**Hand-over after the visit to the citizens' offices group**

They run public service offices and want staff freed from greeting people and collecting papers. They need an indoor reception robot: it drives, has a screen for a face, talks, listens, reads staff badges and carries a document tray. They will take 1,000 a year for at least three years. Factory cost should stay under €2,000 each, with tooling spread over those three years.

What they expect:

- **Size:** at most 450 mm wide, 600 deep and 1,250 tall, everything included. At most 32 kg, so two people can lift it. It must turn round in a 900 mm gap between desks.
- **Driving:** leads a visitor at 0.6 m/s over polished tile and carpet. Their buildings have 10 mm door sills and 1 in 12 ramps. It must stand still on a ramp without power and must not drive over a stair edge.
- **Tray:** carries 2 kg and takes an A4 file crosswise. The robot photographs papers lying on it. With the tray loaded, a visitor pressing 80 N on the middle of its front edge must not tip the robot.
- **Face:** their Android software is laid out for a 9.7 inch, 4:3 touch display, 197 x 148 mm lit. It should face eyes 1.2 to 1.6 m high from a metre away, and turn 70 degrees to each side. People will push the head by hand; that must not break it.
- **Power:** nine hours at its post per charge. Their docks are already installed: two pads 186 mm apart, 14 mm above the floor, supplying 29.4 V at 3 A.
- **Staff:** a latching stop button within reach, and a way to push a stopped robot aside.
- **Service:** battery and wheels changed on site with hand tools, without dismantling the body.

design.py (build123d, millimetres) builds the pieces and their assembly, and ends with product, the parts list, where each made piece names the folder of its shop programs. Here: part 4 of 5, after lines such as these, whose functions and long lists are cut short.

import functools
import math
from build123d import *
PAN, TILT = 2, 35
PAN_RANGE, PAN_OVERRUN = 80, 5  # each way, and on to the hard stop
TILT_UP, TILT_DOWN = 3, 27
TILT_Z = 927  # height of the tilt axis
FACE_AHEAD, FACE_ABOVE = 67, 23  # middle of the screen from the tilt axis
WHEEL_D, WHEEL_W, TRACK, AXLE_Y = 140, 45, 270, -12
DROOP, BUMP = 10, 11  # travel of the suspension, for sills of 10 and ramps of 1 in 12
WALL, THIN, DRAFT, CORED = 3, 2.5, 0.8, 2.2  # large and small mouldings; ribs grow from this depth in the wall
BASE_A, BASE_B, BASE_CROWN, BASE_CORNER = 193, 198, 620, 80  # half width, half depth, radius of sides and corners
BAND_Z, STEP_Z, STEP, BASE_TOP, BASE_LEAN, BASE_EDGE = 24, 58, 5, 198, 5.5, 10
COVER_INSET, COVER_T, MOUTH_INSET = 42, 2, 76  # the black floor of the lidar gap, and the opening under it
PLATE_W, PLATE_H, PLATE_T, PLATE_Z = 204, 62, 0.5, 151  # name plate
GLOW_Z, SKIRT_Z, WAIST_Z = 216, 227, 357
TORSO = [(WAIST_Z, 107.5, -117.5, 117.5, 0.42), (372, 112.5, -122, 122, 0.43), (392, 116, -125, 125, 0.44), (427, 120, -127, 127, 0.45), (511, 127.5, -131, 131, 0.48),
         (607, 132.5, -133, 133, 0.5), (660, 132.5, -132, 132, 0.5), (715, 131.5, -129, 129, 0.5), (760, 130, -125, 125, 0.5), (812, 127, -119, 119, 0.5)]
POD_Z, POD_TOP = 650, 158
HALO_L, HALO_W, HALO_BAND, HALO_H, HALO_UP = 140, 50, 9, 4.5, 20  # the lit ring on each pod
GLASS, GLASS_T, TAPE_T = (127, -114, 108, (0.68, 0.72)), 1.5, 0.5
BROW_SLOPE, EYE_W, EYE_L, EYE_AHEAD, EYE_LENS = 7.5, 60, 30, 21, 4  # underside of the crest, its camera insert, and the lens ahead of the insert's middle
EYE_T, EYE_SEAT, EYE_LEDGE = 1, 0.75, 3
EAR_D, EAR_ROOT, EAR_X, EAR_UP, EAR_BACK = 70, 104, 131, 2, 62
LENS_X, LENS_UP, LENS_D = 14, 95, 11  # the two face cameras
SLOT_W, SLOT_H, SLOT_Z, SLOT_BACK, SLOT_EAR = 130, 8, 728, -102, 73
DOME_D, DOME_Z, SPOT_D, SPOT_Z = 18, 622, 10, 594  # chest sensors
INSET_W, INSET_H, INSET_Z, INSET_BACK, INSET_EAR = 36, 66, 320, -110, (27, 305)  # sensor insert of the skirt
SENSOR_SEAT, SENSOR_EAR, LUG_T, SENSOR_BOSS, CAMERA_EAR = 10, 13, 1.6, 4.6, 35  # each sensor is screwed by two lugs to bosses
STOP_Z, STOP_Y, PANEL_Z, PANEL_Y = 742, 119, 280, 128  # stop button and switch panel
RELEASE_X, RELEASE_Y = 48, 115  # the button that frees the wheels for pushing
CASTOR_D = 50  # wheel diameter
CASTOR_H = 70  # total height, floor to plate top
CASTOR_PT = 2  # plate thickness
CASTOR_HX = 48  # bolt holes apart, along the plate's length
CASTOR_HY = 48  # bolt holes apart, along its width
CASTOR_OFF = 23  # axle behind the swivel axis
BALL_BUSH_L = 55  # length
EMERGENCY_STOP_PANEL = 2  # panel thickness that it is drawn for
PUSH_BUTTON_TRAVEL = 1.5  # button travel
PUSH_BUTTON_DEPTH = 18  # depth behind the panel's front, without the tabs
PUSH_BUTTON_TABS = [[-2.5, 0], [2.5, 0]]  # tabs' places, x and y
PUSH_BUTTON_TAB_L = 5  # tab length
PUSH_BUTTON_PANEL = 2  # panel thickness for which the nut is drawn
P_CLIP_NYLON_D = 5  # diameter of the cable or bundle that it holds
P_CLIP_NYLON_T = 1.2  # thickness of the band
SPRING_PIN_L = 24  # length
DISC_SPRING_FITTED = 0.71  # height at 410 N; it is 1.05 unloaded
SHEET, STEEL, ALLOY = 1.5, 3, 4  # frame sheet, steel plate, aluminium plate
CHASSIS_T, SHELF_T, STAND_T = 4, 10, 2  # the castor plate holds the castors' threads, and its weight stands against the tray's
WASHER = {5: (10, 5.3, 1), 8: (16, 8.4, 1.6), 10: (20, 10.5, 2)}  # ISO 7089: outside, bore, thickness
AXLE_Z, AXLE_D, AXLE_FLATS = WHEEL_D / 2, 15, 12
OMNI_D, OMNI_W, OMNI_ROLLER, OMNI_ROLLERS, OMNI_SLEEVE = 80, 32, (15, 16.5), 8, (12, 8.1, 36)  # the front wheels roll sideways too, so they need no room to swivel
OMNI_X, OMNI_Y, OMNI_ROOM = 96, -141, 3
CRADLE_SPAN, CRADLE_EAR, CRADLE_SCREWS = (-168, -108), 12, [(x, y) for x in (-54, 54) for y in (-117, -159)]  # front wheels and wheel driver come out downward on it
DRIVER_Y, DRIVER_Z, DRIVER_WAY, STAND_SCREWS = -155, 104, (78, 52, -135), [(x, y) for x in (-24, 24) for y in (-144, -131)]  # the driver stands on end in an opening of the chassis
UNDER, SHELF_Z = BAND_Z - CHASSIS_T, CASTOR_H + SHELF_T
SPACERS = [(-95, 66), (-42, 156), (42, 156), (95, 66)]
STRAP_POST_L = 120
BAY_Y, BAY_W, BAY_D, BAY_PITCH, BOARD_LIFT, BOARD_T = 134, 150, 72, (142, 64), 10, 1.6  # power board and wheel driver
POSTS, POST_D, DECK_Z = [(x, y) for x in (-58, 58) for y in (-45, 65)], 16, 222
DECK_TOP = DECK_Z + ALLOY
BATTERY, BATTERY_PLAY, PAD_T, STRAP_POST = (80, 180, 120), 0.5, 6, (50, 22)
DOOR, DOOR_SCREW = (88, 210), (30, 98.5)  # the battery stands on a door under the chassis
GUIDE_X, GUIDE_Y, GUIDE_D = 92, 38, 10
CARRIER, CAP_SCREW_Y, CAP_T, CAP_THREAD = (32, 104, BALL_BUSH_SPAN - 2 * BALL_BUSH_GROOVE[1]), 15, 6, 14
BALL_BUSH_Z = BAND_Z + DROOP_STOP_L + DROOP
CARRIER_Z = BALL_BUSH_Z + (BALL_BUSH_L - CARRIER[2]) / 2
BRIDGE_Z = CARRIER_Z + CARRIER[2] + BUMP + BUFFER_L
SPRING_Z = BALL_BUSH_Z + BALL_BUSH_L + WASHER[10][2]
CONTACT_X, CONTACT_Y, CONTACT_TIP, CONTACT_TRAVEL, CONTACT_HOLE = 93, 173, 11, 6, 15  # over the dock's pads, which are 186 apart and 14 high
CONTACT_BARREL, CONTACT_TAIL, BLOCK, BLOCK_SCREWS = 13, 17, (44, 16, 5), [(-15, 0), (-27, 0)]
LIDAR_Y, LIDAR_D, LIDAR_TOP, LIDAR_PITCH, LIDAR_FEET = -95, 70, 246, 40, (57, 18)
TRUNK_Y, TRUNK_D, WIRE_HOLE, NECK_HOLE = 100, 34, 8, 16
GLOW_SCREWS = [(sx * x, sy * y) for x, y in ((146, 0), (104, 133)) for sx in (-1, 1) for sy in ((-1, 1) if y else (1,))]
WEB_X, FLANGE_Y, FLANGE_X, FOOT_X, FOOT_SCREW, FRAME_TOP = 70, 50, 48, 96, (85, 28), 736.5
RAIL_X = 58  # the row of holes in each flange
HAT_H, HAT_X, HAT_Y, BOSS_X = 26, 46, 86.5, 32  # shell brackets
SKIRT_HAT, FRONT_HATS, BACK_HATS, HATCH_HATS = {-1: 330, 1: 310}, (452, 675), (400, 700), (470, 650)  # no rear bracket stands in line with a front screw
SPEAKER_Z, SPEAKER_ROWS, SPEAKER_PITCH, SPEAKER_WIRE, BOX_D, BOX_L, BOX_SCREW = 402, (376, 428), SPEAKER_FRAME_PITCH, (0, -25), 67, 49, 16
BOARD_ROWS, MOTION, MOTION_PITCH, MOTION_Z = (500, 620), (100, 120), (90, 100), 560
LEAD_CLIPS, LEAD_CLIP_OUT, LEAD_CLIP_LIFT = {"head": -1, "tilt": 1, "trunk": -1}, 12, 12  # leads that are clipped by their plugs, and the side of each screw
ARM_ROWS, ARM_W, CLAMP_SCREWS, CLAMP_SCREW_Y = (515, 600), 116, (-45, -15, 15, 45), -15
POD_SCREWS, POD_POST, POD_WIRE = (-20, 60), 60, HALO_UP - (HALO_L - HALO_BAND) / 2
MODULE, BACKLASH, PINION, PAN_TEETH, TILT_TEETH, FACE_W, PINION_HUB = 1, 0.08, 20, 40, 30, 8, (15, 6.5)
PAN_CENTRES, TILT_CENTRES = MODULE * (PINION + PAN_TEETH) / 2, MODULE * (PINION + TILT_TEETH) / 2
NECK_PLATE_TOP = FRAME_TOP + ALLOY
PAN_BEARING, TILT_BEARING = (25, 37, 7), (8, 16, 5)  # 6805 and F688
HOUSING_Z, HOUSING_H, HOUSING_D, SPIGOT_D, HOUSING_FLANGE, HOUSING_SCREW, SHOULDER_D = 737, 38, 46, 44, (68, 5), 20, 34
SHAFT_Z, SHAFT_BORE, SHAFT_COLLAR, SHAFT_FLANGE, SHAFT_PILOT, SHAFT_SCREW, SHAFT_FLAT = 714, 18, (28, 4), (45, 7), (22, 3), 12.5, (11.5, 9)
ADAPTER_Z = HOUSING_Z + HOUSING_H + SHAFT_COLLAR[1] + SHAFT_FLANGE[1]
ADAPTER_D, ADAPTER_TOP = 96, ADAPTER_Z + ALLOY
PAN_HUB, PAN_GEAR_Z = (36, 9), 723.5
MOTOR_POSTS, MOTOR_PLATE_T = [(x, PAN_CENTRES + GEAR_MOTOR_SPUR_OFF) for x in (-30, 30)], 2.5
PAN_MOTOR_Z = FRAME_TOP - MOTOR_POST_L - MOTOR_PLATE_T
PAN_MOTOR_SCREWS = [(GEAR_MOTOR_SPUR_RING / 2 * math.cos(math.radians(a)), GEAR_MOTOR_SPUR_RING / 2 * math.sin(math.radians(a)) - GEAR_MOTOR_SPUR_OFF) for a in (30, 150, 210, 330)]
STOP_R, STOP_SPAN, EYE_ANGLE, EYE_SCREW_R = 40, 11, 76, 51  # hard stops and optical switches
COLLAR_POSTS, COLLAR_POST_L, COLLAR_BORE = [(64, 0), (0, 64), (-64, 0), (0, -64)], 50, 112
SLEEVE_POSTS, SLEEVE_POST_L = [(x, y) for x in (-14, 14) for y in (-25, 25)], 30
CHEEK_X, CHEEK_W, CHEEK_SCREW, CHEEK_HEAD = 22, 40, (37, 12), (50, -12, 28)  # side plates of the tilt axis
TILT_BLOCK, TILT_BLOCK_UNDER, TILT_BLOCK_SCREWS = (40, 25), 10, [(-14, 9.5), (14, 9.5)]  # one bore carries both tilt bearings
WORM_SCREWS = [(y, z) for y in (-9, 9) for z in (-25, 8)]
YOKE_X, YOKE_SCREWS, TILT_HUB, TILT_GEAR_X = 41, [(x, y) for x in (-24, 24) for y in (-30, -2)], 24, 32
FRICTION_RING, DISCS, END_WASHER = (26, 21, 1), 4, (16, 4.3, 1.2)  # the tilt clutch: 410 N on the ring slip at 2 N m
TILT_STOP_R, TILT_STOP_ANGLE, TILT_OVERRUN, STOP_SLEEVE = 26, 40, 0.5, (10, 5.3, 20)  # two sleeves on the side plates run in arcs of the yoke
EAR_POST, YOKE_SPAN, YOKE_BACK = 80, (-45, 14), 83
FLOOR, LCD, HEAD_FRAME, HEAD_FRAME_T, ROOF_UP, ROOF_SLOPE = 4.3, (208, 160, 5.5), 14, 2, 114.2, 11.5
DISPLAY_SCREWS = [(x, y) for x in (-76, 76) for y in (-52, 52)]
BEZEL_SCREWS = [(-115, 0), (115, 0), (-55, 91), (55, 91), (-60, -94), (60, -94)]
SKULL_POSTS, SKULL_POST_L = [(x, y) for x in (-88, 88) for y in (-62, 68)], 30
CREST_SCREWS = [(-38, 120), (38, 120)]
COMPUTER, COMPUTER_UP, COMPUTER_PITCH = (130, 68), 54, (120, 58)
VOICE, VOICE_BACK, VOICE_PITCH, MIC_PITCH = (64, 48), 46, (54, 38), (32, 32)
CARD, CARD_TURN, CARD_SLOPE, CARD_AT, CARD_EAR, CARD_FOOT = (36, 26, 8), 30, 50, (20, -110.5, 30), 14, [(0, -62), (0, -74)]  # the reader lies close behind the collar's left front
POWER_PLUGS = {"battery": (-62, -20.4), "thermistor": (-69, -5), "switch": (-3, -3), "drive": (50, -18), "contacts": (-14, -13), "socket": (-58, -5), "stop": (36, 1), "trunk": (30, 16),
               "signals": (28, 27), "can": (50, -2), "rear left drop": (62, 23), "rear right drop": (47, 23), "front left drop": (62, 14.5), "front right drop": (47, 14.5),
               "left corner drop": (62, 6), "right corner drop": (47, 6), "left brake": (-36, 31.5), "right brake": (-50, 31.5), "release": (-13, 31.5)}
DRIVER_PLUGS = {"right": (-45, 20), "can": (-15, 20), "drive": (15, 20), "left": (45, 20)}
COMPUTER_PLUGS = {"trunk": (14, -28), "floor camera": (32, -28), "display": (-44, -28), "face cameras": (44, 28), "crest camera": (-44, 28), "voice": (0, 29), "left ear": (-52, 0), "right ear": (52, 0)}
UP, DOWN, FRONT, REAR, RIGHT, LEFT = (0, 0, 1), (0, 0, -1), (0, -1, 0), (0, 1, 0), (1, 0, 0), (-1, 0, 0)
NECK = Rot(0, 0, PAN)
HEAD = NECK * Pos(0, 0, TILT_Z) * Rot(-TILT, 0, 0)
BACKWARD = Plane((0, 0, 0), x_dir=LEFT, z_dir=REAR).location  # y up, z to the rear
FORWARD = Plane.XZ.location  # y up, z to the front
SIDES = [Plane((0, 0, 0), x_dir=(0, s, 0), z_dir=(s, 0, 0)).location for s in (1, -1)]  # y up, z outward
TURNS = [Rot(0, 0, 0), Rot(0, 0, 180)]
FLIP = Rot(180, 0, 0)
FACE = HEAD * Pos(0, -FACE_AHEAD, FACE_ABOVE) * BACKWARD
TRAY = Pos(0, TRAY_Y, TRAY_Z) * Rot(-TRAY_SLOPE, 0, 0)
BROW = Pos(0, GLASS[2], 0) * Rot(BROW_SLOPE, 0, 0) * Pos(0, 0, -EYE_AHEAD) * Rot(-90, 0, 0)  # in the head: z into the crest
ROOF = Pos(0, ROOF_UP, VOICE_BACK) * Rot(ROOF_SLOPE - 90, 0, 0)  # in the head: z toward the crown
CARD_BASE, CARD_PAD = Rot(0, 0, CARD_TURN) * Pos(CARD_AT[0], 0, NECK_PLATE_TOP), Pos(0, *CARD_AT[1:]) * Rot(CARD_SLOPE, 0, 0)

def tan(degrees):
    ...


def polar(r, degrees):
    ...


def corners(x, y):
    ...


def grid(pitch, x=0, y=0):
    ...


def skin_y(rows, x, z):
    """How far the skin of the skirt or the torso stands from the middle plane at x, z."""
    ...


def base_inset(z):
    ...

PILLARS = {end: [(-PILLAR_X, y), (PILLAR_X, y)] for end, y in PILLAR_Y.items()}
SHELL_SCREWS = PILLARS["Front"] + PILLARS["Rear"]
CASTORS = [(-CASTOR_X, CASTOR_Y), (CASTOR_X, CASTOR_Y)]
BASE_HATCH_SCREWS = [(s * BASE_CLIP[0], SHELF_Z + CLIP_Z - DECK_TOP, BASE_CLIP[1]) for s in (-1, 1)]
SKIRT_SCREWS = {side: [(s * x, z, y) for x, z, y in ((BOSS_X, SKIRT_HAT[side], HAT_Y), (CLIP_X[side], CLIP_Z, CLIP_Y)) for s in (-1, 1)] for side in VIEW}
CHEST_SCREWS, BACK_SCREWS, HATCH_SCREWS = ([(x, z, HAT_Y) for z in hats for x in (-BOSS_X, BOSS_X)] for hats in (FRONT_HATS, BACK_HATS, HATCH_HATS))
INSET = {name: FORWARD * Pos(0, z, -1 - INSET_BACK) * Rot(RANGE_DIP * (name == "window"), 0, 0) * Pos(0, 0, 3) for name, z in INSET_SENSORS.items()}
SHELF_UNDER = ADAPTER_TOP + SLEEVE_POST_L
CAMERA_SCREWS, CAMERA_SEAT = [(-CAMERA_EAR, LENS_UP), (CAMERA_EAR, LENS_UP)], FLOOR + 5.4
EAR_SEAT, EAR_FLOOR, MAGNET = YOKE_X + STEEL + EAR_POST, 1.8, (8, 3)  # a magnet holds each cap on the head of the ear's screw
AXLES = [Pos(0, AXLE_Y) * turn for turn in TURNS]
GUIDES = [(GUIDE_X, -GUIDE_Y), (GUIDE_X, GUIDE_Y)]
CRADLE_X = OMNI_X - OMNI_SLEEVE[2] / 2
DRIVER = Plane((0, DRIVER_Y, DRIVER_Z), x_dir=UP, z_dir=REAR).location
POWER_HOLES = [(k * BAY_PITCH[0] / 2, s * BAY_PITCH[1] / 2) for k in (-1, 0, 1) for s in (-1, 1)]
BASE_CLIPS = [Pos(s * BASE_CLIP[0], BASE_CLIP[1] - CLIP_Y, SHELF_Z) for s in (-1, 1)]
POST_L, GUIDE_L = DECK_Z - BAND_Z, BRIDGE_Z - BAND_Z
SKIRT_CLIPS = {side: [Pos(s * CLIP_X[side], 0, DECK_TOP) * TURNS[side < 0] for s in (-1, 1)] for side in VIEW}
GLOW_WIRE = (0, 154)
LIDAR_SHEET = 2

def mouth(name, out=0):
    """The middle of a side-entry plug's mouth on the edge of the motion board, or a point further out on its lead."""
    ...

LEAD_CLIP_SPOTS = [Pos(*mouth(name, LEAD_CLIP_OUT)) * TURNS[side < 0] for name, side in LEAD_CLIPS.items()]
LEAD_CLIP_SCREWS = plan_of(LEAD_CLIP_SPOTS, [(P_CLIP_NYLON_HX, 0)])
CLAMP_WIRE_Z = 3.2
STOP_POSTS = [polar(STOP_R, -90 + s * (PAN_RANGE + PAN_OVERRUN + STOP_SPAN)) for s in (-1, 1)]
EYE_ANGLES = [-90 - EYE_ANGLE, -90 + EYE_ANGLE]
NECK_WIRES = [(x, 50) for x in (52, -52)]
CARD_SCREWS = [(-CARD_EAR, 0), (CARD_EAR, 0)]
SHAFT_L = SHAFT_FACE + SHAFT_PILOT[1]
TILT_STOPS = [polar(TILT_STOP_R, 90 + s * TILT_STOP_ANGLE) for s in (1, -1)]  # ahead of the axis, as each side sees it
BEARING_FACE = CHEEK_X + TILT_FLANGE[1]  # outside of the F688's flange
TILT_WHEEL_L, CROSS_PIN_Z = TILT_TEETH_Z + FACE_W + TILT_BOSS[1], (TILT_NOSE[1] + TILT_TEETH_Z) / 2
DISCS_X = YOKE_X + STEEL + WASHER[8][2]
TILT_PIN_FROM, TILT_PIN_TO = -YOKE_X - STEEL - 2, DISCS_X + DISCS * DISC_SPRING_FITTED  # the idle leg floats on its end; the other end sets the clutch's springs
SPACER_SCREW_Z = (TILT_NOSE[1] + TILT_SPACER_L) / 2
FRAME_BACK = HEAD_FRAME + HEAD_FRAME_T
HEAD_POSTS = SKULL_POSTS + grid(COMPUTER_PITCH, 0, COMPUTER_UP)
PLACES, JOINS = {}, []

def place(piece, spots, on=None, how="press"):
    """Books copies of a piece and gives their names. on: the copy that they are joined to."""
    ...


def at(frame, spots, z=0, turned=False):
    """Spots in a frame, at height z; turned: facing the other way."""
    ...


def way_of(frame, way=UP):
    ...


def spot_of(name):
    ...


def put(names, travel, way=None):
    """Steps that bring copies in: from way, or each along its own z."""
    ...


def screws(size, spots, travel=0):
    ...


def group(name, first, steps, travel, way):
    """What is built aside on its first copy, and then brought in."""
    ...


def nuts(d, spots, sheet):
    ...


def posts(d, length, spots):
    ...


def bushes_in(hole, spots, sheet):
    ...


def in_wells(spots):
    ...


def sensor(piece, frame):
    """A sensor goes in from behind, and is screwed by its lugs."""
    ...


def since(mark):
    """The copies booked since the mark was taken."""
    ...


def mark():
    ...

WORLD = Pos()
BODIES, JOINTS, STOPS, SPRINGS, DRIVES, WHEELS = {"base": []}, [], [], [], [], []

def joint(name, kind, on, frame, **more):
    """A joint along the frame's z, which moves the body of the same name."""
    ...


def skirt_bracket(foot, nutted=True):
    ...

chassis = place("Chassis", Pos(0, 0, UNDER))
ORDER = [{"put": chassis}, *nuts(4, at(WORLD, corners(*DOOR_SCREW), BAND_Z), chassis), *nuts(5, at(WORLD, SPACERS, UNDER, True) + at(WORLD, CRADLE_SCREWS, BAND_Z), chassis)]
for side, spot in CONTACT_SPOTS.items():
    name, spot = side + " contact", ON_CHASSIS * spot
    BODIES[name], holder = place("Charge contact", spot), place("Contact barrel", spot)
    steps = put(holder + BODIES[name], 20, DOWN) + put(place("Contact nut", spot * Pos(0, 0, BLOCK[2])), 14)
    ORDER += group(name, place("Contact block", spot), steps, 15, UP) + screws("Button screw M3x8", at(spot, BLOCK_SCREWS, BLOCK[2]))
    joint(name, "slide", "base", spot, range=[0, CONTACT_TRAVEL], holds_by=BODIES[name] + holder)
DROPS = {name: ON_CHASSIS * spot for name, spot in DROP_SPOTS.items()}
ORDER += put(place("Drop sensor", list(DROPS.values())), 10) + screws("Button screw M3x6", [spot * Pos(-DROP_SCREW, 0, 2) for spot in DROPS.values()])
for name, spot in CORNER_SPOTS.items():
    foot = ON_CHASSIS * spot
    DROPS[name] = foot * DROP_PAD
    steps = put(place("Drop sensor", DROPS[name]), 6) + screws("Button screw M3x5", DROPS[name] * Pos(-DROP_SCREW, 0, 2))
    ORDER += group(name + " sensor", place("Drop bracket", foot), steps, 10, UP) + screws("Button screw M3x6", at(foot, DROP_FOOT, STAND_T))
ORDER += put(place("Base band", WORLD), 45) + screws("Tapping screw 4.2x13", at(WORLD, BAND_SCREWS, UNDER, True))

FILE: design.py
steps = put(place("Rear pillar", at(WORLD, PILLARS["Rear"], SHELF_Z)), 10) + screws("Button screw M4x16", at(WORLD, PILLARS["Rear"], CASTOR_H, True))
ORDER += put(place("Castor spacer", at(WORLD, SPACERS, BAND_Z)), 40) + group("castor plate", place("Castor plate", Pos(0, 0, CASTOR_H)), steps, 20, UP)
ORDER += screws("Cap screw M5x65", at(WORLD, SPACERS, SHELF_Z)) + skirt_bracket(BASE_CLIPS[0]) + skirt_bracket(BASE_CLIPS[1])
ORDER += put(place("Front pillar", at(WORLD, PILLARS["Front"], BAND_Z)), 40) + screws("Button screw M4x12", at(WORLD, PILLARS["Front"], UNDER, True))


def washered(spots):
    return put(place("Washer M5", spots), 5) + screws("Button screw M5x12", [spot * Pos(0, 0, WASHER[5][2]) for spot in spots])


# the two suspensions; their hub wheels follow later, from below
hub_wheels = []
for axle, side in zip(AXLES, ("left", "right")):
    slide, middle, hub = side + " suspension", axle * Pos(GUIDE_X, 0), axle * Pos(TRACK / 2, 0, AXLE_Z) * SIDES[0]
    rods = place("Guide rod", at(axle, GUIDES, BAND_Z))
    ORDER += put(rods, 40) + washered(at(axle, GUIDES, UNDER, True))
    rings = [place("Droop stop", spot_of(name), [name])[0] for name in rods]
    ORDER += put(rings, GUIDE_L + 5)
    start = mark()
    carrier = place("Wheel carrier", middle * Pos(0, 0, CARRIER_Z + CARRIER[2]) * FLIP)
    bushes = place("Guide bush", at(axle, GUIDES, BALL_BUSH_Z))
    steps = put(bushes, 52)
    for bush, guide in zip(bushes, GUIDES):
        steps += put(place("Bush circlip", [spot * Rot(0, 0, -90) for spot in at(axle, [guide], CARRIER_Z, True) + at(axle, [guide], CARRIER_Z + CARRIER[2])], [bush], "snap"), 10)
    ORDER += group(slide, carrier, steps, 100, UP) + put(place("Washer M10", at(axle, GUIDES, BALL_BUSH_Z + BALL_BUSH_L)), 42)
    stator, cap = place("Hub motor stator", hub), place("Axle cap", middle * Pos(0, 0, AXLE_Z - AXLE_FLATS / 2) * FLIP)
    clamping = screws("Cap screw M5x20", at(spot_of(cap[0]), [(0, -CAP_SCREW_Y), (0, CAP_SCREW_Y)], CAP_T), 65)
    BODIES[slide] = since(start)
    BODIES[side + " wheel"] = rotor = place("Hub motor rotor", hub) + place("Hub motor tyre", hub)
    hub_wheels += put(stator + rotor, 130, DOWN) + put(cap, 50) + clamping
    coils = place("Suspension spring", at(axle, GUIDES, SPRING_Z))
    bridge, buffer = place("Spring bridge", middle * Pos(0, 0, BRIDGE_Z)), place("Bump stop", middle * Pos(0, 0, BRIDGE_Z) * FLIP)
    steps = put(buffer, 12) + put(place("Lock nut M4", middle * Pos(0, 0, BRIDGE_Z + STEEL)), 10)
    ORDER += put(coils, 40) + group(side + " bridge", bridge, steps, 35, UP) + washered(at(axle, GUIDES, BRIDGE_Z + STEEL))
    joint(slide, "slide", "base", middle * Pos(0, 0, AXLE_Z), range=[-DROOP, BUMP])
    joint(side + " wheel", "hinge", slide, Pos(hub.position) * SIDES[0])
    STOPS += [{"joint": slide, "at": -DROOP, "between": [bushes[0], rings[0]]}, {"joint": slide, "at": BUMP, "between": carrier + buffer}]
    SPRINGS += [{"copy": c, "from": [slide, list(spot_of(c).position)], "to": ["base", list((spot_of(c) * Pos(0, 0, BRIDGE_Z - SPRING_Z)).position)]} for c in coils]
    DRIVES.append({"joint": side + " wheel", "by": [stator[0], rotor[0]], "rated": 2, "peak": 5, "speed": 570, "brake": True})
    WHEELS.append([side + " wheel", rotor[1]])

# battery strap, power board, posts and base shell
STRAP_Z = BAND_Z + STRAP_POST_L
ORDER += put(place("Pillar", at(WORLD, corners(*STRAP_POST), BAND_Z)), 10) + screws("Button screw M4x12", at(WORLD, corners(*STRAP_POST), UNDER, True))
strap = place("Battery strap", Pos(0, 0, STRAP_Z))
ORDER += group("strap", strap, put(place("Battery pad", Pos(0, 0, STRAP_Z) * FLIP, strap, "glue"), 20), 25, UP)
ORDER += screws("Button screw M4x8", at(WORLD, corners(*STRAP_POST), STRAP_Z + SHEET))
POWER = Pos(0, BAY_Y, SHELF_Z + BOARD_LIFT)
ORDER += posts(3, BOARD_LIFT, at(POWER, POWER_HOLES, -BOARD_LIFT)) + put(place("Power board", POWER), 70) + screws("Button screw M3x6", at(POWER, POWER_HOLES, BOARD_T))
ORDER += put(place("Post", at(WORLD, POSTS, BAND_Z)), 130) + screws("Button screw M6x16", at(WORLD, POSTS, UNDER, True))
shell = place("Base shell", WORLD)
ORDER += put(shell, 170) + put(place("Gap cover", Pos(0, 0, BASE_TOP - COVER_T)), 30) + screws("Button screw M4x12", at(WORLD, SHELL_SCREWS, BASE_TOP))
ORDER += put(place("Name plate", Pos(0, base_inset(PLATE_Z) - BASE_B - 0.1, PLATE_Z) * Rot(-BASE_LEAN, 0, 0), shell, "glue"), 20, FRONT)

# the running gear goes in from below, the way that it is changed: hub wheels, rear castors, and the cradle with front wheels and wheel driver
ORDER += hub_wheels
for k, spot in enumerate(CASTORS, 1):
    swivel, name = Pos(*spot, CASTOR_H) * Rot(0, 0, -90), f"rear castor {k}"
    head, BODIES[name], BODIES[name + " wheel"] = (place("Castor " + part, swivel) for part in ("head", "fork", "wheel"))
    joint(name, "hinge", "base", swivel)
    joint(name + " wheel", "hinge", name, swivel * Location((-CASTOR_OFF, 0, CASTOR_D / 2 - CASTOR_H), (-90, 0, 0)))
    WHEELS.append([name + " wheel", *BODIES[name + " wheel"]])
    ORDER += put(head + BODIES[name] + BODIES[name + " wheel"], 60, DOWN)
    for s in (-1, 1):  # the screws pass the ends of its axle
        bolts = place("Button screw M6x8", at(swivel, [(x * CASTOR_HX / 2, s * CASTOR_HY / 2) for x in (-1, 1)], -CASTOR_PT, True))
        ORDER.append({"put": bolts, "path": [[0, 0, -10], [1.5 * s, 0, 0], [0, 0, -60]]})
cradle, stand = place("Front cradle", Pos(0, 0, UNDER)), place("Driver stand", Pos(0, 0, UNDER))
steps = nuts(4, at(WORLD, STAND_SCREWS, UNDER + STAND_T), stand) + nuts(3, at(DRIVER, grid(BAY_PITCH), -STAND_T, True), stand)
steps += put(place("Wheel driver", DRIVER), 40) + screws("Button screw M3x6", at(DRIVER, grid(BAY_PITCH), BOARD_T))
steps = group("wheel driver", stand, steps, 40, UP) + screws("Button screw M4x8", at(WORLD, STAND_SCREWS, UNDER - STEEL, True))
for view, side in zip(SIDES, ("left", "right")):
    ear, name = Pos(0, OMNI_Y, OMNI_D / 2) * view * Pos(0, 0, CRADLE_X), side + " front wheel"
    hub = ear * Pos(0, 0, OMNI_X - CRADLE_X)
    BODIES[name] = place("Omni wheel", hub)
    steps += put(place("Omni wheel sleeve", ear) + BODIES[name], 10) + screws("Button screw M8x50", ear * Pos(0, 0, OMNI_SLEEVE[2]))
    steps += put(place("Lock nut M8", ear * Pos(0, 0, -STEEL) * FLIP), 13)
    joint(name, "hinge", "base", Pos(hub.position) * SIDES[0])
    WHEELS.append([name, *BODIES[name]])
ORDER += group("front cradle", cradle, steps, 170, DOWN) + screws("Button screw M5x10", at(WORLD, CRADLE_SCREWS, UNDER - STEEL, True))

# deck, light band, lidar and skirt brackets
deck = place("Deck", Pos(0, 0, DECK_Z))
steps = nuts(5, at(WORLD, corners(*FOOT_SCREW), DECK_Z, True), deck) + put(place("Hem light tape", Pos(0, 0, DECK_Z), deck, "glue"), 10, DOWN)
steps += bushes_in(TRUNK_D, Pos(0, TRUNK_Y, DECK_TOP), deck) + bushes_in(WIRE_HOLE, Pos(*GLOW_WIRE, DECK_TOP), deck)
steps += put(place("Light band", WORLD), 20, DOWN) + screws("Button screw M3x10", at(WORLD, GLOW_SCREWS, GLOW_Z, True))
ORDER += group("deck", deck, steps, 20, UP) + screws("Cap screw M6x16", at(WORLD, POSTS, DECK_TOP))
lidar_at = Pos(0, LIDAR_Y)
steps = put(place("Lidar", lidar_at * Pos(0, 0, LIDAR_TOP)), 30, DOWN) + screws("Button screw M3x6", at(lidar_at, grid((LIDAR_PITCH, LIDAR_PITCH)), LIDAR_TOP + LIDAR_SHEET))
ORDER += group("lidar", place("Lidar bracket", lidar_at * Pos(0, 0, DECK_TOP)), steps, 40, UP) + screws("Button screw M4x8", at(lidar_at, corners(*LIDAR_FEET), DECK_TOP + LIDAR_SHEET))
for side, feet in SKIRT_CLIPS.items():
    ORDER += skirt_bracket(feet[0], side > 0) + skirt_bracket(feet[1], side > 0)

# uprights with their pods
for turn, side, s in zip(TURNS, SIDES, (1, -1)):
    upright, pod_at, feet = place("Upright", turn), Pos(0, 0, POD_Z) * side, [(FOOT_SCREW[0], -FOOT_SCREW[1]), FOOT_SCREW]
    steps = nuts(4, at(FORWARD, [(s * RAIL_X, z) for z in (SKIRT_HAT[-1], *FRONT_HATS, *SPEAKER_ROWS)], FLANGE_Y - SHEET, True), upright)
    steps += nuts(4, at(BACKWARD, [(-s * RAIL_X, z) for z in (SKIRT_HAT[1], *BACK_HATS, *HATCH_HATS, *BOARD_ROWS)], FLANGE_Y - SHEET, True), upright)
    steps += nuts(5, at(FORWARD, [(s * RAIL_X, z) for z in ARM_ROWS], FLANGE_Y - SHEET, True) + at(turn, feet, FRAME_TOP - SHEET, True), upright)
    pod, seats, glow = place("Side pod", pod_at), at(pod_at, [(0, z) for z in POD_SCREWS], WEB_X + SHEET + POD_POST, True), pod_at * Pos(0, HALO_UP, POD_TOP - 0.5)
    dressing = put(place("Insert M4", seats, pod), 10) + posts(4, POD_POST, seats) + put(place("Pod light tape", glow, pod, "glue"), 5) + put(place("Pod light", glow, pod, "glue"), 8)
    steps += group(f"pod {s}", pod, dressing, 20, way_of(side)) + screws("Button screw M4x8", at(pod_at, [(0, z) for z in POD_SCREWS], WEB_X, True))
    ORDER += group(f"upright {s}", upright, steps, 20, UP) + screws("Button screw M5x8", at(turn, feet, DECK_TOP + SHEET))


def rails(view, rows, t=SHEET):
    return at(view, [(x, z) for x in (-RAIL_X, RAIL_X) for z in rows], FLANGE_Y + t)


# front brackets, speaker and tray arm
rows = (SKIRT_HAT[-1], *FRONT_HATS)
ORDER += put(place("Shell bracket", [Pos(0, 0, z) * TURNS[1] for z in rows]), 20, FRONT) + screws("Button screw M4x8", rails(FORWARD, rows))
box_at = FORWARD * Pos(0, SPEAKER_Z, FLANGE_Y + SHEET)
plate, box_screws = place("Speaker plate", box_at * Pos(0, 0, -SHEET)), [(-BOX_SCREW, 0), (BOX_SCREW, 0)]
steps = nuts(4, at(box_at, box_screws, -SHEET, True), plate) + bushes_in(WIRE_HOLE, at(box_at, [SPEAKER_WIRE], -SHEET, True), plate)
ORDER += group("speaker plate", plate, steps, 20, FRONT) + screws("Button screw M4x8", rails(FORWARD, SPEAKER_ROWS))
ORDER += put(place("Speaker box", box_at), 40) + screws("Button screw M4x8", at(box_at, box_screws, THIN))
ORDER += put([place("Speaker " + part, box_at * Pos(0, 0, BOX_L))[0] for part in ("frame", "magnet", "cone", "terminals")], 40) + screws("Tapping screw 2.9x9.5", at(box_at, grid((SPEAKER_PITCH, SPEAKER_PITCH)), BOX_L + 0.8))
ORDER += put(place("Tray arm", WORLD), 40, FRONT) + screws("Button screw M5x8", rails(FORWARD, ARM_ROWS, ALLOY))

# front shells with their sensors, screwed on from behind
shell, seats = place("Skirt front", WORLD), [FORWARD * Pos(*s) * FLIP for s in SKIRT_SCREWS[-1]]
insert = place("Sensor insert", WORLD)
sensors = sensor("Range window", INSET["window"]) + sensor("Floor camera", INSET["camera"]) + sensor("Sonar", INSET["sonar"])
steps = put(place("Insert M4", seats, shell), 10) + group("sensor insert", insert, sensors, 50, REAR)
steps += screws("Tapping screw 2.9x9.5", at(FORWARD, [(s * INSET_EAR[0], INSET_EAR[1]) for s in (-1, 1)], -INSET_BACK - 2, True))
ORDER += group("skirt front", shell, steps, 180, FRONT) + screws("Button screw M4x8", [s * Pos(0, 0, SHEET) for s in seats], 260)
shell, seats, bar = place("Torso front", WORLD), [FORWARD * Pos(*s) * FLIP for s in CHEST_SCREWS], FORWARD * Pos(0, SLOT_Z, -SLOT_BACK - 2)
DOME, SPOT = (FORWARD * Pos(0, z, skin_y(TORSO, 0, z)) for z in (DOME_Z, SPOT_Z))
steps = put(place("Insert M4", seats, shell), 10) + sensor("Presence sensor", DOME) + sensor("Light sensor", SPOT)
steps += put(place("Slot insert", WORLD), 40, REAR) + put(place("Range bar", bar), 20, REAR) + screws("Tapping screw 2.9x9.5", at(bar, [(-SLOT_EAR, 0), (SLOT_EAR, 0)], -LUG_T, True))
ORDER += group("torso front", shell, steps, 180, FRONT) + screws("Button screw M4x8", [s * Pos(0, 0, SHEET) for s in seats], 180)

# pan axis, built on the bench
neck_plate, housing = place("Neck plate", Pos(0, 0, FRAME_TOP)), place("Pan housing", Pos(0, 0, HOUSING_Z))
bearings = [Pos(0, 0, HOUSING_Z + PAN_BEARING[2]) * FLIP, Pos(0, 0, HOUSING_Z + HOUSING_H - PAN_BEARING[2])]
outers = place("Pan bearing outer", bearings, housing)
steps = put(housing, 10) + screws("Button screw M4x10", at(WORLD, corners(HOUSING_SCREW, HOUSING_SCREW), NECK_PLATE_TOP + HOUSING_FLANGE[1]))
steps += posts(4, 30, at(WORLD, STOP_POSTS, NECK_PLATE_TOP)) + put(place("Pan switch", [Rot(0, 0, a) * Pos(0, 0, NECK_PLATE_TOP) for a in EYE_ANGLES]), 10)
steps += screws("Button screw M3x6", at(WORLD, [polar(EYE_SCREW_R, a) for a in EYE_ANGLES], NECK_PLATE_TOP + 2))
READER = CARD_BASE * CARD_PAD
fitting = put(place("Card reader", READER), 10) + screws("Button screw M3x6", at(READER, CARD_SCREWS, -SHEET, True))
steps += group("card reader", place("Card bracket", CARD_BASE), fitting, 10, UP) + screws("Button screw M4x8", at(CARD_BASE, CARD_FOOT, SHEET))
steps += bushes_in(NECK_HOLE, at(WORLD, NECK_WIRES, NECK_PLATE_TOP), neck_plate)
steps += put(place("Motor post", at(WORLD, MOTOR_POSTS, FRAME_TOP, True)), 10) + washered(at(WORLD, MOTOR_POSTS, NECK_PLATE_TOP))
start, keyed = mark(), NECK * Rot(0, 0, -90)
shaft = place("Pan shaft", keyed * Pos(0, 0, SHAFT_Z))
for pair in zip(outers, place("Pan bearing inner", bearings)):
    steps += put(list(pair), 10)
pan_wheel = place("Pan wheel", keyed * Pos(0, 0, PAN_GEAR_Z - PAN_HUB[1]))
steps += put(shaft, 65) + put(place("Circlip", Pos(0, 0, HOUSING_Z - 1.2), shaft, "snap"), 25, DOWN) + put(pan_wheel, 20, DOWN)
steps += screws("Set screw M4x6", keyed * Pos(0, 0, PAN_GEAR_Z - PAN_HUB[1] / 2) * SIDES[0] * Pos(0, 0, SHAFT_FLAT[0] + 6))
steps += bushes_in(SHAFT_BORE, [keyed * Pos(0, 0, SHAFT_Z) * FLIP, keyed * Pos(0, 0, SHAFT_Z + SHAFT_L)], shaft)
adapter = place("Neck adapter", NECK * Pos(0, 0, ADAPTER_Z))
steps += group("adapter", adapter, posts(4, 20, at(NECK, [(0, -STOP_R)], ADAPTER_Z, True)), 25, UP)

steps += screws("Button screw M4x10", at(NECK, corners(SHAFT_SCREW, SHAFT_SCREW), ADAPTER_TOP)) + posts(3, SLEEVE_POST_L, at(NECK, SLEEVE_POSTS, ADAPTER_TOP))

# tilt axis: both side plates are screwed to the bearings' block; the left one carries the worm gear motor, the right one the home switch
cheeks = [place("Side plate", NECK * turn * Pos(0, 0, ADAPTER_TOP)) for turn in TURNS]
axes = [NECK * Pos(0, 0, TILT_Z) * side for side in SIDES]
bearings = [axis * Pos(0, 0, BEARING_FACE - TILT_BEARING[2]) for axis in axes]
block = place("Tilt block", axes[0])
outers = place("Tilt bearing outer", bearings, block)
worm = axes[0] * Pos(0, -TILT_CENTRES, CHEEK_X)
tilt_motor, tilt_switch = place("Tilt motor", worm), place("Tilt switch", axes[1] * Pos(0, WORM_SCREWS[1][1] - TILT_CENTRES, CHEEK_X + STEEL))
guard = put(place("Gear guard", axes[0] * Pos(0, 0, CHEEK_X + STEEL)), 16) + screws("Button screw M3x8", at(worm, WORM_SCREWS[1::2], STEEL + SHEET))
fixings = [screws("Button screw M3x6", at(worm, WORM_SCREWS[::2], STEEL)) + guard, screws("Button screw M3x6", at(spot_of(tilt_switch[0]), [(-9, 0), (9, 0)], -STEEL, True))]
stops = [axis * Pos(*spot, CHEEK_X) for axis, spot in zip(axes, TILT_STOPS)]
stop_nuts = [nuts(5, spot * FLIP, cheek) for spot, cheek in zip(stops, cheeks)]
tilt_stops = put(place("Stop sleeve", [spot * Pos(0, 0, STEEL) for spot in stops]), 22) + screws("Cap screw M5x25", [spot * Pos(0, 0, STEEL + STOP_SLEEVE[2]) for spot in stops])
feet = [screws("Button screw M4x8", at(NECK * turn, [(CHEEK_SCREW[0], -CHEEK_SCREW[1]), CHEEK_SCREW], ADAPTER_TOP + STEEL)) for turn in TURNS]
ties = [screws("Button screw M4x10", at(axis, TILT_BLOCK_SCREWS, CHEEK_X + STEEL)) for axis in axes]
sleeve = put(place("Neck sleeve", NECK), 160) + screws("Button screw M3x8", at(NECK, SLEEVE_POSTS, SHELF_UNDER + THIN))
BODIES["pan"] = since(start)


def pinion_on(motor, name, shaft_piece, flat, phase, seat):
    """A motor's shaft with its pinion and set screw: a body of its own. flat: the angle of the shaft's flat."""
    start, turned = mark(), motor * Rot(0, 0, phase)
    shaft, pinion = place(shaft_piece, turned * Rot(0, 0, -flat)), place("Pinion", turned * Pos(0, 0, seat))
    steps = put(pinion, 18) + screws("Set screw M3x5", turned * Pos(0, 0, seat + PINION_HUB[1] / 2) * SIDES[0] * Pos(0, 0, 2.5 + 5))
    BODIES[name] = since(start)
    return shaft, pinion, steps


HALF_TOOTH = 180 / PINION
tilt_shaft, tilt_pinion, fitting = pinion_on(worm, "tilt motor", "Tilt motor shaft", 0, (TILT - 30) * TILT_TEETH / PINION - HALF_TOOTH, TILT_GEAR_X - PINION_HUB[1] - CHEEK_X)
start, tilted = mark(), HEAD * SIDES[0]
pin = place("Tilt pin", tilted * Pos(0, 0, TILT_PIN_FROM))
inners = place("Tilt bearing inner", bearings, pin)
fork = put([outers[0], inners[0]], 8) + put([outers[1], inners[1]], 8)
fork += group("drive side", cheeks[0], stop_nuts[0] + put(tilt_motor + tilt_shaft, 20, way_of(worm, DOWN)) + fixings[0] + fitting, 30, way_of(axes[0])) + ties[0]
fork += group("idle side", cheeks[1], stop_nuts[1] + put(tilt_switch, 10) + fixings[1], 10, way_of(axes[1])) + ties[1]
steps += group("fork", block, fork, 40, UP) + feet[0] + feet[1]
tilt_wheel, collar_at = place("Tilt wheel", tilted * Pos(0, 0, BEARING_FACE)), HEAD * SIDES[1] * Pos(0, 0, BEARING_FACE)
cross_pin = place("Spring pin", tilted * Pos(0, 0, BEARING_FACE + CROSS_PIN_Z) * SIDES[0] * Pos(0, 0, SPRING_PIN_L / 2), tilt_wheel)
axle = group("tilt pin", pin, put(tilt_wheel, 25) + put(cross_pin, 26), 100, way_of(tilted)) + put(place("Tilt spacer", collar_at), 22)
axle += screws("Set screw M3x5", collar_at * Pos(0, 0, SPACER_SCREW_Z) * SIDES[0] * Pos(0, 0, TILT_BEARING[0] / 2 + 5))
axle += put(place("Friction ring", tilted * Pos(0, 0, YOKE_X - FRICTION_RING[2])), 10)
discs = [tilted * Pos(0, 0, DISCS_X + (k + k % 2) * DISC_SPRING_FITTED) * (FLIP if k % 2 else Pos()) for k in range(DISCS)]
clutch = put(place("Washer M8", tilted * Pos(0, 0, YOKE_X + STEEL)), 8) + [step for disc in place("Disc spring", discs) for step in put([disc], 8, way_of(tilted))]
clutch += put(place("Clutch washer", tilted * Pos(0, 0, TILT_PIN_TO)), 5) + screws("Button screw M4x8", tilted * Pos(0, 0, TILT_PIN_TO + END_WASHER[2]))
BODIES["tilt"] = since(start)

# the pan motor hangs under the neck plate; then collar, sleeve and tilt pin
pan_at = Pos(0, PAN_CENTRES, PAN_MOTOR_Z) * TURNS[1]
pan_motor = place("Pan motor", pan_at)
pan_shaft, pan_pinion, fitting = pinion_on(pan_at, "pan motor", "Pan motor shaft", 90, HALF_TOOTH - 90 - PAN * PAN_TEETH / PINION, PAN_GEAR_Z - PINION_HUB[1] - PAN_MOTOR_Z)
hanging = put(pan_motor + pan_shaft, 25, DOWN) + screws("Button screw M3x5", at(pan_at, PAN_MOTOR_SCREWS, MOTOR_PLATE_T)) + fitting
steps += group("pan drive", place("Pan motor plate", Pos(0, 0, PAN_MOTOR_Z)), hanging, 25, DOWN) + washered(at(WORLD, MOTOR_POSTS, PAN_MOTOR_Z, True))
ORDER += group("neck", neck_plate, steps, 120, UP) + screws("Button screw M5x10", at(WORLD, corners(*FOOT_SCREW), NECK_PLATE_TOP))
ORDER += posts(4, COLLAR_POST_L, at(WORLD, COLLAR_POSTS, NECK_PLATE_TOP)) + put(place("Collar", WORLD), 210)
ORDER += screws("Button screw M4x8", at(WORLD, COLLAR_POSTS, NECK_PLATE_TOP + COLLAR_POST_L + THIN)) + sleeve + axle

# motion board, rear brackets and rear shells
bay = BACKWARD * Pos(0, MOTION_Z, FLANGE_Y)
plate, MOTION_AT = place("Board plate", bay), bay * Pos(0, 0, BOARD_LIFT)
steps = put(place("Clinch standoff M3", at(bay, grid(MOTION_PITCH)), plate) + place("Clinch standoff M4", at(bay, LEAD_CLIP_SCREWS), plate), 14, FRONT)
steps += put(place("Motion board", MOTION_AT), 10) + screws("Button screw M3x6", at(MOTION_AT, grid(MOTION_PITCH), BOARD_T))
steps += put(place("Lead clip", [bay * Pos(0, 0, LEAD_CLIP_LIFT) * spot for spot in LEAD_CLIP_SPOTS]), 10)
steps += screws("Button screw M4x8", at(bay, LEAD_CLIP_SCREWS, LEAD_CLIP_LIFT + 2 * P_CLIP_NYLON_T + 0.2))
ORDER += group("motion board", plate, steps, 30, REAR) + screws("Button screw M4x8", rails(BACKWARD, BOARD_ROWS))
for z in (SKIRT_HAT[1], *BACK_HATS, *HATCH_HATS):
    bracket = place("Shell bracket", Pos(0, 0, z))
    ORDER += group(f"bracket {z}", bracket, nuts(4, at(BACKWARD, [(-BOSS_X, z), (BOSS_X, z)], HAT_Y - SHEET, True), bracket), 20, REAR) + screws("Button screw M4x8", rails(BACKWARD, [z]))
shell, PANEL = place("Skirt back", WORLD), BACKWARD * Pos(0, PANEL_Z, PANEL_Y)
steps = put(place("Power switch", PANEL * Pos(-30, 0), shell, "snap") + place("Dock receiver", PANEL) + place("Charge socket", PANEL * Pos(30, 0)), 22)
steps += put(place("Socket nut", PANEL * Pos(30, 0, -THIN) * FLIP) + place("Receiver nut", PANEL * Pos(0, 0, -THIN) * FLIP), 14)
ORDER += group("skirt back", shell, steps, 180, REAR) + in_wells(SKIRT_SCREWS[1])
STOP = BACKWARD * Pos(0, STOP_Z, STOP_Y)
BODIES["stop button"] = place("Stop button head", STOP)
steps = put(place("Stop button body", STOP) + BODIES["stop button"], 15) + put(place("Stop button nut", STOP * Pos(0, 0, EMERGENCY_STOP_PANEL - THIN)), 10, FRONT) + put(place("Stop button contacts", STOP), 10, FRONT)
RELEASE = BACKWARD * Pos(RELEASE_X, STOP_Z, RELEASE_Y)
BODIES["release button"], holder = place("Release button cap", RELEASE), place("Release button body", RELEASE)
steps += put(holder + BODIES["release button"], 32) + put(place("Release button nut", RELEASE * Pos(0, 0, PUSH_BUTTON_PANEL - THIN)), 24, FRONT)
joint("release button", "slide", "base", RELEASE * FLIP, range=[0, PUSH_BUTTON_TRAVEL], holds_by=BODIES["release button"] + holder)
ORDER += group("torso back", place("Torso back", WORLD), steps, 150, REAR) + in_wells(BACK_SCREWS) + put(place("Service hatch", WORLD), 60, REAR) + in_wells(HATCH_SCREWS)
joint("stop button", "slide", "base", STOP * FLIP, range=[0, 4], holds_by=["Stop button head-1", "Stop button body-1"])

# the face is built aside and hung on the tilt pin; clutch, stops and plugs are fitted in the open, and the two halves of the shell close round the neck last
start, forward = mark(), way_of(FACE, DOWN)
bezel, crest, eye = place("Bezel", FACE), place("Crest", FACE), FACE * BROW * Pos(0, 0, EYE_SEAT - EYE_T)
insert = place("Camera insert", eye, crest, "glue")
steps = group("crest", crest, group("crest camera", insert, put(place("Crest camera", eye * Pos(0, EYE_LENS), insert, "glue"), 8), 15, way_of(FACE, FRONT)), 20, forward)
steps += screws("Tapping screw 4.2x13", at(FACE, CREST_SCREWS, FLOOR))
tape = place("Face tape", FACE * Pos(0, 0, GLASS_T), bezel, "glue")
panel = place("Face panel", FACE, tape, "glue")
steps += put(tape, 50, forward) + put(panel, 50, forward) + put(place("Display", FACE * Pos(0, 0, GLASS_T + TAPE_T), panel, "glue"), 20)
steps += put(place("Face cameras", FACE * Pos(0, LENS_UP, FLOOR) * FLIP), 20, way_of(FACE)) + screws("Tapping screw 2.2x6.5", at(FACE, CAMERA_SCREWS, CAMERA_SEAT + LUG_T))
frame = place("Head frame", FACE)
COMPUTER_AT, VOICE_AT = FACE * Pos(0, COMPUTER_UP, FRAME_BACK + BOARD_LIFT), FACE * ROOF * Pos(0, 0, BOARD_LIFT)
VOICE_DOWN = VOICE_AT * Pos(0, 0, BOARD_T) * FLIP  # the microphones listen through their board
loading = nuts(4, at(FACE, YOKE_SCREWS, HEAD_FRAME, True), frame)
loading += nuts(3, at(FACE, HEAD_POSTS, HEAD_FRAME, True) + at(FACE * ROOF, grid(VOICE_PITCH), -HEAD_FRAME_T, True), frame)
yoke, EARS = place("Head yoke", FACE), [HEAD * Pos(0, EAR_BACK - FACE_AHEAD, EAR_UP + FACE_ABOVE) * side for side in SIDES]
loading += group("yoke", yoke, nuts(4, [axis * Pos(0, 0, YOKE_X) * FLIP for axis in EARS], yoke), 20, way_of(FACE)) + screws("Button screw M4x8", at(FACE, YOKE_SCREWS, FRAME_BACK + STEEL))
for piece, spot, bay, pitch in (("Computer", COMPUTER_AT, COMPUTER_AT, COMPUTER_PITCH), ("Voice board", VOICE_DOWN, VOICE_AT, VOICE_PITCH)):
    loading += posts(3, BOARD_LIFT, at(bay, grid(pitch), -BOARD_LIFT)) + put(place(piece, spot), 60, way_of(bay)) + screws("Button screw M3x6", at(bay, grid(pitch), BOARD_T))
loading += put(place("Microphone seal", at(VOICE_AT, grid(MIC_PITCH), BOARD_T), ["Voice board-1"], "glue"), 8)
steps += group("head frame", frame, loading + posts(3, SKULL_POST_L, at(FACE, SKULL_POSTS, FRAME_BACK)), 20, way_of(FACE))
steps += screws("Tapping screw 2.9x9.5", at(FACE, BEZEL_SCREWS, FRAME_BACK)) + screws("Button screw M3x6", at(FACE, DISPLAY_SCREWS, FRAME_BACK))
ORDER += group("head", bezel, steps, 150, UP) + clutch + tilt_stops
for s, side in ((-1, "left"), (1, "right")):
    ORDER += put(place("Head shell " + side, FACE), 140, way_of(FACE, (s, 0, 0)))
ORDER += screws("Button screw M3x8", at(FACE, SKULL_POSTS, FRAME_BACK + SKULL_POST_L + THIN))
for k, axis in enumerate(EARS):
    ear = place("Ear light", axis)
    ORDER += posts(4, EAR_POST, axis * Pos(0, 0, YOKE_X + STEEL)) + group(f"ear {k}", ear, put(place("Ear light ring", axis * Pos(0, 0, EAR_X - 2) * FLIP, ear, "glue"), 30), 35, way_of(axis))
    screw, cap = place("Button screw M4x8", axis * Pos(0, 0, EAR_SEAT + EAR_FLOOR)), place("Ear cap", axis * Pos(0, 0, EAR_X))
    magnet = place("Ear magnet", axis * Pos(0, 0, EAR_X) * FLIP, cap, "glue")
    JOINS.append([*magnet, *screw, "magnet"])
    ORDER += put(screw, 11) + group(f"ear cap {k}", cap, put(magnet, 5), 10, way_of(axis))
BODIES["tilt"] += since(start)

# tray
ahead, clamp = way_of(TRAY, FRONT), place("Tray clamp", TRAY)
ORDER += group("tray clamp", clamp, put(place("Tray light tape", TRAY, clamp, "glue"), 30, ahead), 40, ahead) + put(place("Tray", TRAY), 40, ahead)
ORDER += screws("Button screw M4x20", at(TRAY, [(x, CLAMP_SCREW_Y) for x in CLAMP_SCREWS], -ALLOY, True)) + put(place("Tray cover", TRAY, clamp, "glue"), 50, ahead)

# the battery goes in last, from below, and is plugged in through the base hatch
ORDER += put(place("Battery", Pos(0, 0, UNDER)), 125, DOWN) + put(place("Battery door", Pos(0, 0, UNDER - SHEET)), 10, DOWN)
ORDER += screws("Button screw M4x8", at(WORLD, corners(*DOOR_SCREW), UNDER - SHEET, True))
ORDER += put(place("Base hatch", WORLD), 40, REAR) + in_wells(BASE_HATCH_SCREWS)

joint("pan", "hinge", "base", Pos(0, 0, HOUSING_Z + HOUSING_H), range=[-PAN_RANGE - PAN, PAN_RANGE - PAN])
joint("tilt", "hinge", "pan", axes[0], range=[-TILT_UP, TILT_DOWN])
joint("pan motor", "hinge", "base", pan_at)
joint("tilt motor", "hinge", "pan", worm)
COUPLES = [{"follows": "pan motor", "drive": "pan", "ratio": -PAN_TEETH / PINION, "between": pan_pinion + pan_wheel},
           {"follows": "tilt motor", "drive": "tilt", "ratio": -TILT_TEETH / PINION, "between": tilt_pinion + tilt_wheel}]
DRIVES += [{"joint": "pan", "by": pan_motor + pan_shaft, "rated": 1.2, "peak": 2, "speed": 80},
           {"joint": "tilt", "by": tilt_motor + tilt_shaft, "rated": 1.4, "peak": 2, "speed": 36, "brake": True}]  # the clutch limits the peak; no brake is fitted: the worm locks itself


# ------------------------------------------------------------------------------------------------ cables
LOOM_Y = FLANGE_Y + BOARD_LIFT + BOARD_T + 3  # the plane of the motion board's plugs
OVER, GAP_IN, GAP_OUT = 160, 178, 240  # the run over the battery, and the trunk's straight part through the lidar gap
CABLES = []


def cable(d, *stations, finish="black rubber"):
    """A lead along straight runs with round corners. A body's name among the points says what carries those that follow."""
    carrier, path = "base", []
    for station in stations:
        if isinstance(station, str):
            carrier = station
        else:
            path.append((carrier, Vector(station)))
    runs = [b - a for (_, a), (_, b) in zip(path, path[1:])]
    through = [(*path[0], runs[0])]
    for (carrier, corner), before, after in zip(path[1:], runs, runs[1:]):
        back = 3.2 * d * tan(before.get_angle(after) / 2)
        through += [(carrier, corner - before.normalized() * back, before), (carrier, corner + after.normalized() * back, after)]
    through.append((*path[-1], runs[-1]))
    CABLES.append({"d": d, "finish": finish, "through": [[name, [round(v, 2) for v in point], [round(v, 4) for v in way.normalized()]] for name, point, way in through]})


def on(frame, *points):
    return [(frame * Pos(*p)).position for p in points]


def power(name, top):
    """Up out of a plug of the power board, to the height top."""
    x, y = POWER_PLUGS[name]
    return on(POWER, (x, y, BOARD_T + 7), (x, y, top - POWER.position.Z))


def driver(name, x, top=OVER):
    """Into a plug of the wheel driver, by a bight out to x that is long enough to draw the cradle out."""
    plug, out = on(DRIVER, (*DRIVER_PLUGS[name], 32), (*DRIVER_PLUGS[name], 50))
    return [(x, out.Y, top), (x, out.Y, out.Z), out, plug]


def motion(name, straight):
    """Into a plug of the motion board, after a straight run, on which it may pass a clip."""
    up = LEAD_CLIP_LIFT - BOARD_LIFT + P_CLIP_NYLON_T + P_CLIP_NYLON_D / 2 if name in LEAD_CLIPS else BOARD_T + 3
    return on(MOTION_AT, (*mouth(name, straight), up), (*mouth(name), up))


def computer(name, straight):
    x, y = COMPUTER_PLUGS[name]
    return on(COMPUTER_AT, (x, y, 8 + straight), (x, y, 8))


def trunk(x, y):
    return (x, TRUNK_Y + y, GAP_IN), (x, TRUNK_Y + y, GAP_OUT)


def neck(x, y):
    """Up through the hollow pan shaft, which turns round the leads."""
    return (x, y, SHAFT_Z - 22), "pan", (x, y, ADAPTER_TOP + 10)


# base
BACK_OF_BATTERY = BATTERY[1] / 2
cable(5, (-35, 50, UNDER + BATTERY[2]), (-35, 50, 175), (-35, 155, 175), (-62, 155, 135), *power("battery", 135)[::-1], finish="red rubber")  # long enough to draw the battery out
cable(2, (-35, 44, UNDER + BATTERY[2]), (-35, 44, 181), (-35, 160, 181), (-69, 160, 128), *power("thermistor", 128)[::-1])
cable(5, *power("switch", 130), *trunk(8, 9), *on(PANEL, (-30, -18, -15), (-30, -2.4, -15)), finish="red rubber")
cable(4, *power("socket", 125), *trunk(-8, 9), *on(PANEL, (30, -18, -11), (30, -3.2, -11)))
cable(5, *power("drive", OVER), (15, 60, OVER), (15, -70, OVER), *driver("drive", 84, OVER + 8), finish="red rubber")
cable(3, *power("can", OVER - 7), (-15, 60, OVER - 7), (-15, -70, OVER - 7), *driver("can", -48, OVER - 7))

for s, side in ((1, "left"), (-1, "right")):
    tail, rise = (s * CONTACT_X, CONTACT_Y), (s * 14, BACK_OF_BATTERY + 3)
    cable(2.5, (*tail, BAND_Z + CONTACT_TAIL), (*tail, 50), (*rise, 50), (*rise, 112), *[p + Vector(2 * s, 0) for p in power("contacts", 112)[::-1]], finish="red rubber" if s < 0 else "black rubber")
    cable(2, *on(DROPS[side + " corner"], (0, 0, 12), (0, 0, 24)), (s * 140, -106, 60), (s * 140, -106, OVER + 4), (s * 110, -106, OVER + 4), (s * 70, -72, OVER + 4),
          (s * 24, -45, OVER - 6), (s * 24, 76, OVER - 6), *power(side + " corner drop", OVER - 6)[::-1])
    cable(2, *on(DROPS["front " + side], (0, 0, 12), (0, 0, 22)), (s * 46, -166, 50), (s * 46, -166, OVER + 22), (s * 28, -80, OVER + 22), (s * 28, -45, OVER - 10), (s * 28, 70, OVER - 10),
          *power(f"front {side} drop", OVER - 10)[::-1])
    rise, top = (s * 43, BACK_OF_BATTERY + 3), 124 + 4 * s
    cable(2, *on(DROPS["rear " + side], (0, 0, 12), (0, 0, 22)), (s * 100, 179, 46), (s * 62, 179, 46), (*rise, 46), (*rise, top), *power(f"rear {side} drop", top)[::-1])
    end, up = s * (GUIDE_X - CARRIER[0] / 2), s * (GUIDE_X - CARRIER[0] / 2 - 15)
    cable(4.5, side + " suspension", (end, AXLE_Y, AXLE_Z), (up, AXLE_Y, AXLE_Z), "base", (up, AXLE_Y, OVER), (s * 38, -40, OVER), (s * 38, -70, OVER),
          *(driver(side, 96, OVER + 25) if s > 0 else driver(side, -60)))
    cable(2, side + " suspension", (end, AXLE_Y + 3.5, AXLE_Z), (up, AXLE_Y + 3.5, AXLE_Z), "base", (up, AXLE_Y + 3.5, OVER + 6), (s * 42, 35, OVER + 6), (s * 42, 85, OVER + 6),
          *power(side + " brake", OVER - 15)[::-1])
cable(5, *power("trunk", 125), *trunk(-8, -1), *motion("trunk", 200), finish="red rubber")
cable(4, *power("signals", 118), *trunk(0, -9), (12, LOOM_Y, 300), *motion("signals", 20)[1:])
cable(3, *power("stop", 132), *trunk(9, -3), (9, 92, STOP_Z - 40), *on(STOP, (-4.4, -22, -31), (-4.4, -6.7, -31)), finish="yellow rubber")
for (x, y), colour in zip(PUSH_BUTTON_TABS, ("red rubber", "black rubber")):  # a wire to each tab of the release button
    run = [*trunk(0, 1), (-60, 80, 280), (-60, 80, STOP_Z - 40)]
    cable(1.5, *(p - Vector(x, 0) for p in power("release", 138)), *(Vector(p) - Vector(x / 3, x / 3) for p in run),
          *on(RELEASE, (x, -16, -34), (x, y, -34), (x, y, -PUSH_BUTTON_DEPTH - PUSH_BUTTON_TAB_L + 1)), finish=colour)

# skirt and torso
cable(3, *on(STOP, (4.4, -6.7, -31), (4.4, -22, -31)), (-4.4, 92, STOP_Z - 40), (-4.4, 92, 690), (10, 76, 662), *motion("stop", 16), finish="yellow rubber")
cable(3, (0, LIDAR_Y + LIDAR_D / 2, LIDAR_TOP - 8), (0, 0, LIDAR_TOP - 8), *motion("lidar", 200))
cable(2, (*GLOW_WIRE, DECK_Z), (*GLOW_WIRE, GAP_OUT), (74, LOOM_Y, 260), *motion("hem", 24))
cable(2, *on(PANEL, (0, 0, -11), (0, 0, -22)), *motion("dock", 195))
cable(3, *on(box_at, (3, SPEAKER_WIRE[1] - 1.5, BOX_L - 20.5), (*SPEAKER_WIRE, 14), (*SPEAKER_WIRE, -80)), *motion("speaker", 70))
cable(2, *on(INSET["window"], (5, 0, -12), (5, 0, -20), (5, 16, -20)), (78, -58, 355), *motion("range window", 28))
cable(2, *on(INSET["sonar"], (0, 0, -14), (0, 0, -30)), (-78, -60, 300), *motion("sonar", 28))
cable(3, *on(INSET["camera"], (0, 0, -12), (0, 0, -22), (22, -10, -22)), (81, -64, 306), *motion("floor camera", 31))
cable(2, *on(DOME, (0, 0, -12), (0, 0, -24)), (-84, -66, 600), *motion("presence", 34))
cable(2, *on(SPOT, (0, 0, -12), (0, 0, -26)), (-80, -66, 560), *motion("light", 30))
cable(2, (50, SLOT_BACK + 8, SLOT_Z), (60, SLOT_BACK + 8, SLOT_Z), (84, -66, 700), (84, -60, MOTION_Z), *motion("range bar", 34))
cable(2, *on(TRAY, (0, 1, CLAMP_WIRE_Z), (0, 40, CLAMP_WIRE_Z), (78, 60, CLAMP_WIRE_Z)), (88, -50, 549), *motion("tray", 38))
for s, side in ((1, "left"), (-1, "right")):
    cable(2, (s * (POD_TOP - 0.5), 0, POD_Z + POD_WIRE), (s * 92, 0, POD_Z + POD_WIRE), *motion(side + " pod", 42))
    down = NECK_WIRES[s < 0][0], NECK_WIRES[0][1] + 4
    cable(2, *on(Rot(0, 0, -90 + s * EYE_ANGLE), (STOP_R + 4.5, 0, NECK_PLATE_TOP + 15), (STOP_R + 14, 0, NECK_PLATE_TOP + 15)), (*down, NECK_PLATE_TOP + 15), (*down, FRAME_TOP - 8),
          (s * 76, LOOM_Y, 712), *motion(side + " switch", 26))
cable(2, *on(READER, (CARD[0] / 2, 0, 4), (CARD[0] / 2 + 9, 0, 4)), (72, -52, NECK_PLATE_TOP + 20), (57, -30, NECK_PLATE_TOP + 20), (57, 51, NECK_PLATE_TOP + 20), (57, 51, FRAME_TOP - 6), (80, LOOM_Y, 716), *motion("card", 30))
cable(3.5, *on(pan_at, (0, -21, -63.5)), *motion("pan", PAN_MOTOR_Z - 63.5 - MOTION_Z - MOTION[1] / 2))

# through the neck, past the tilt axis, and in the head
cable(5, *motion("tilt", 50)[::-1], (-28, 10, 676), *neck(-4, 2.5), *on(worm, (0, -88, -12.5), (0, -73, -12.5)))
cable(5, *motion("head", 44)[::-1], (30, 12, 668), *neck(3.5, 3), (-10, 8, 845), (-10, 26, 895), (-10, 26, TILT_Z + 22), "tilt", *on(FACE, (14, 22, 72)), *computer("trunk", 26), finish="red rubber")
cable(2, "tilt", *(p + Vector(way_of(FACE, (4, 0, 0))) for p in computer("trunk", 14)[::-1]), *computer("floor camera", 14))  # the head lead's USB pair branches off at its plug
cable(3, "tilt", *on(FACE, (-84, 6, GLASS_T + TAPE_T + LCD[2]), (-84, 6, 48)), *computer("display", 14))
cable(2, "tilt", *on(FACE, (24, LENS_UP + 8, FLOOR + 4), (24, LENS_UP + 15, FLOOR + 4), (44, LENS_UP + 11, FLOOR + 4), (44, LENS_UP + 11, 46)), *computer("face cameras", 12))
cable(2, "tilt", *on(FACE * BROW, (0, EYE_LENS - 7, EYE_SEAT + 4)), *on(FACE, (0, 121, -6), (0, 121, 9.5), (-44, 106, 9.5), (-44, 106, 46)), *computer("crest camera", 12))
cable(2, "tilt", *on(VOICE_DOWN, (0, VOICE[1] / 2, BOARD_T + 2), (0, VOICE[1] / 2 + 10, BOARD_T + 2)), *computer("voice", VOICE_BACK))
for axis, side in zip(EARS, ("left", "right")):  # each ear's lead hangs out of its opening, and plugs into the ring
    for s, colour in ((-1, "red rubber"), (1, "black rubber")):
        beside = Vector(way_of(FACE, (0, 1.5 * s, 0)))
        cable(1.3, "tilt", *(p + beside for p in on(axis, (0, 25, EAR_X - 4), (0, 25, 85)) + computer(side + " ear", 24)), finish=colour)
cable(2, "pan", *on(spot_of(tilt_switch[0]), (0, -3.5, 6), (0, -76, 6), (0, -76, -23.5)))  # joins the tilt motor's plug
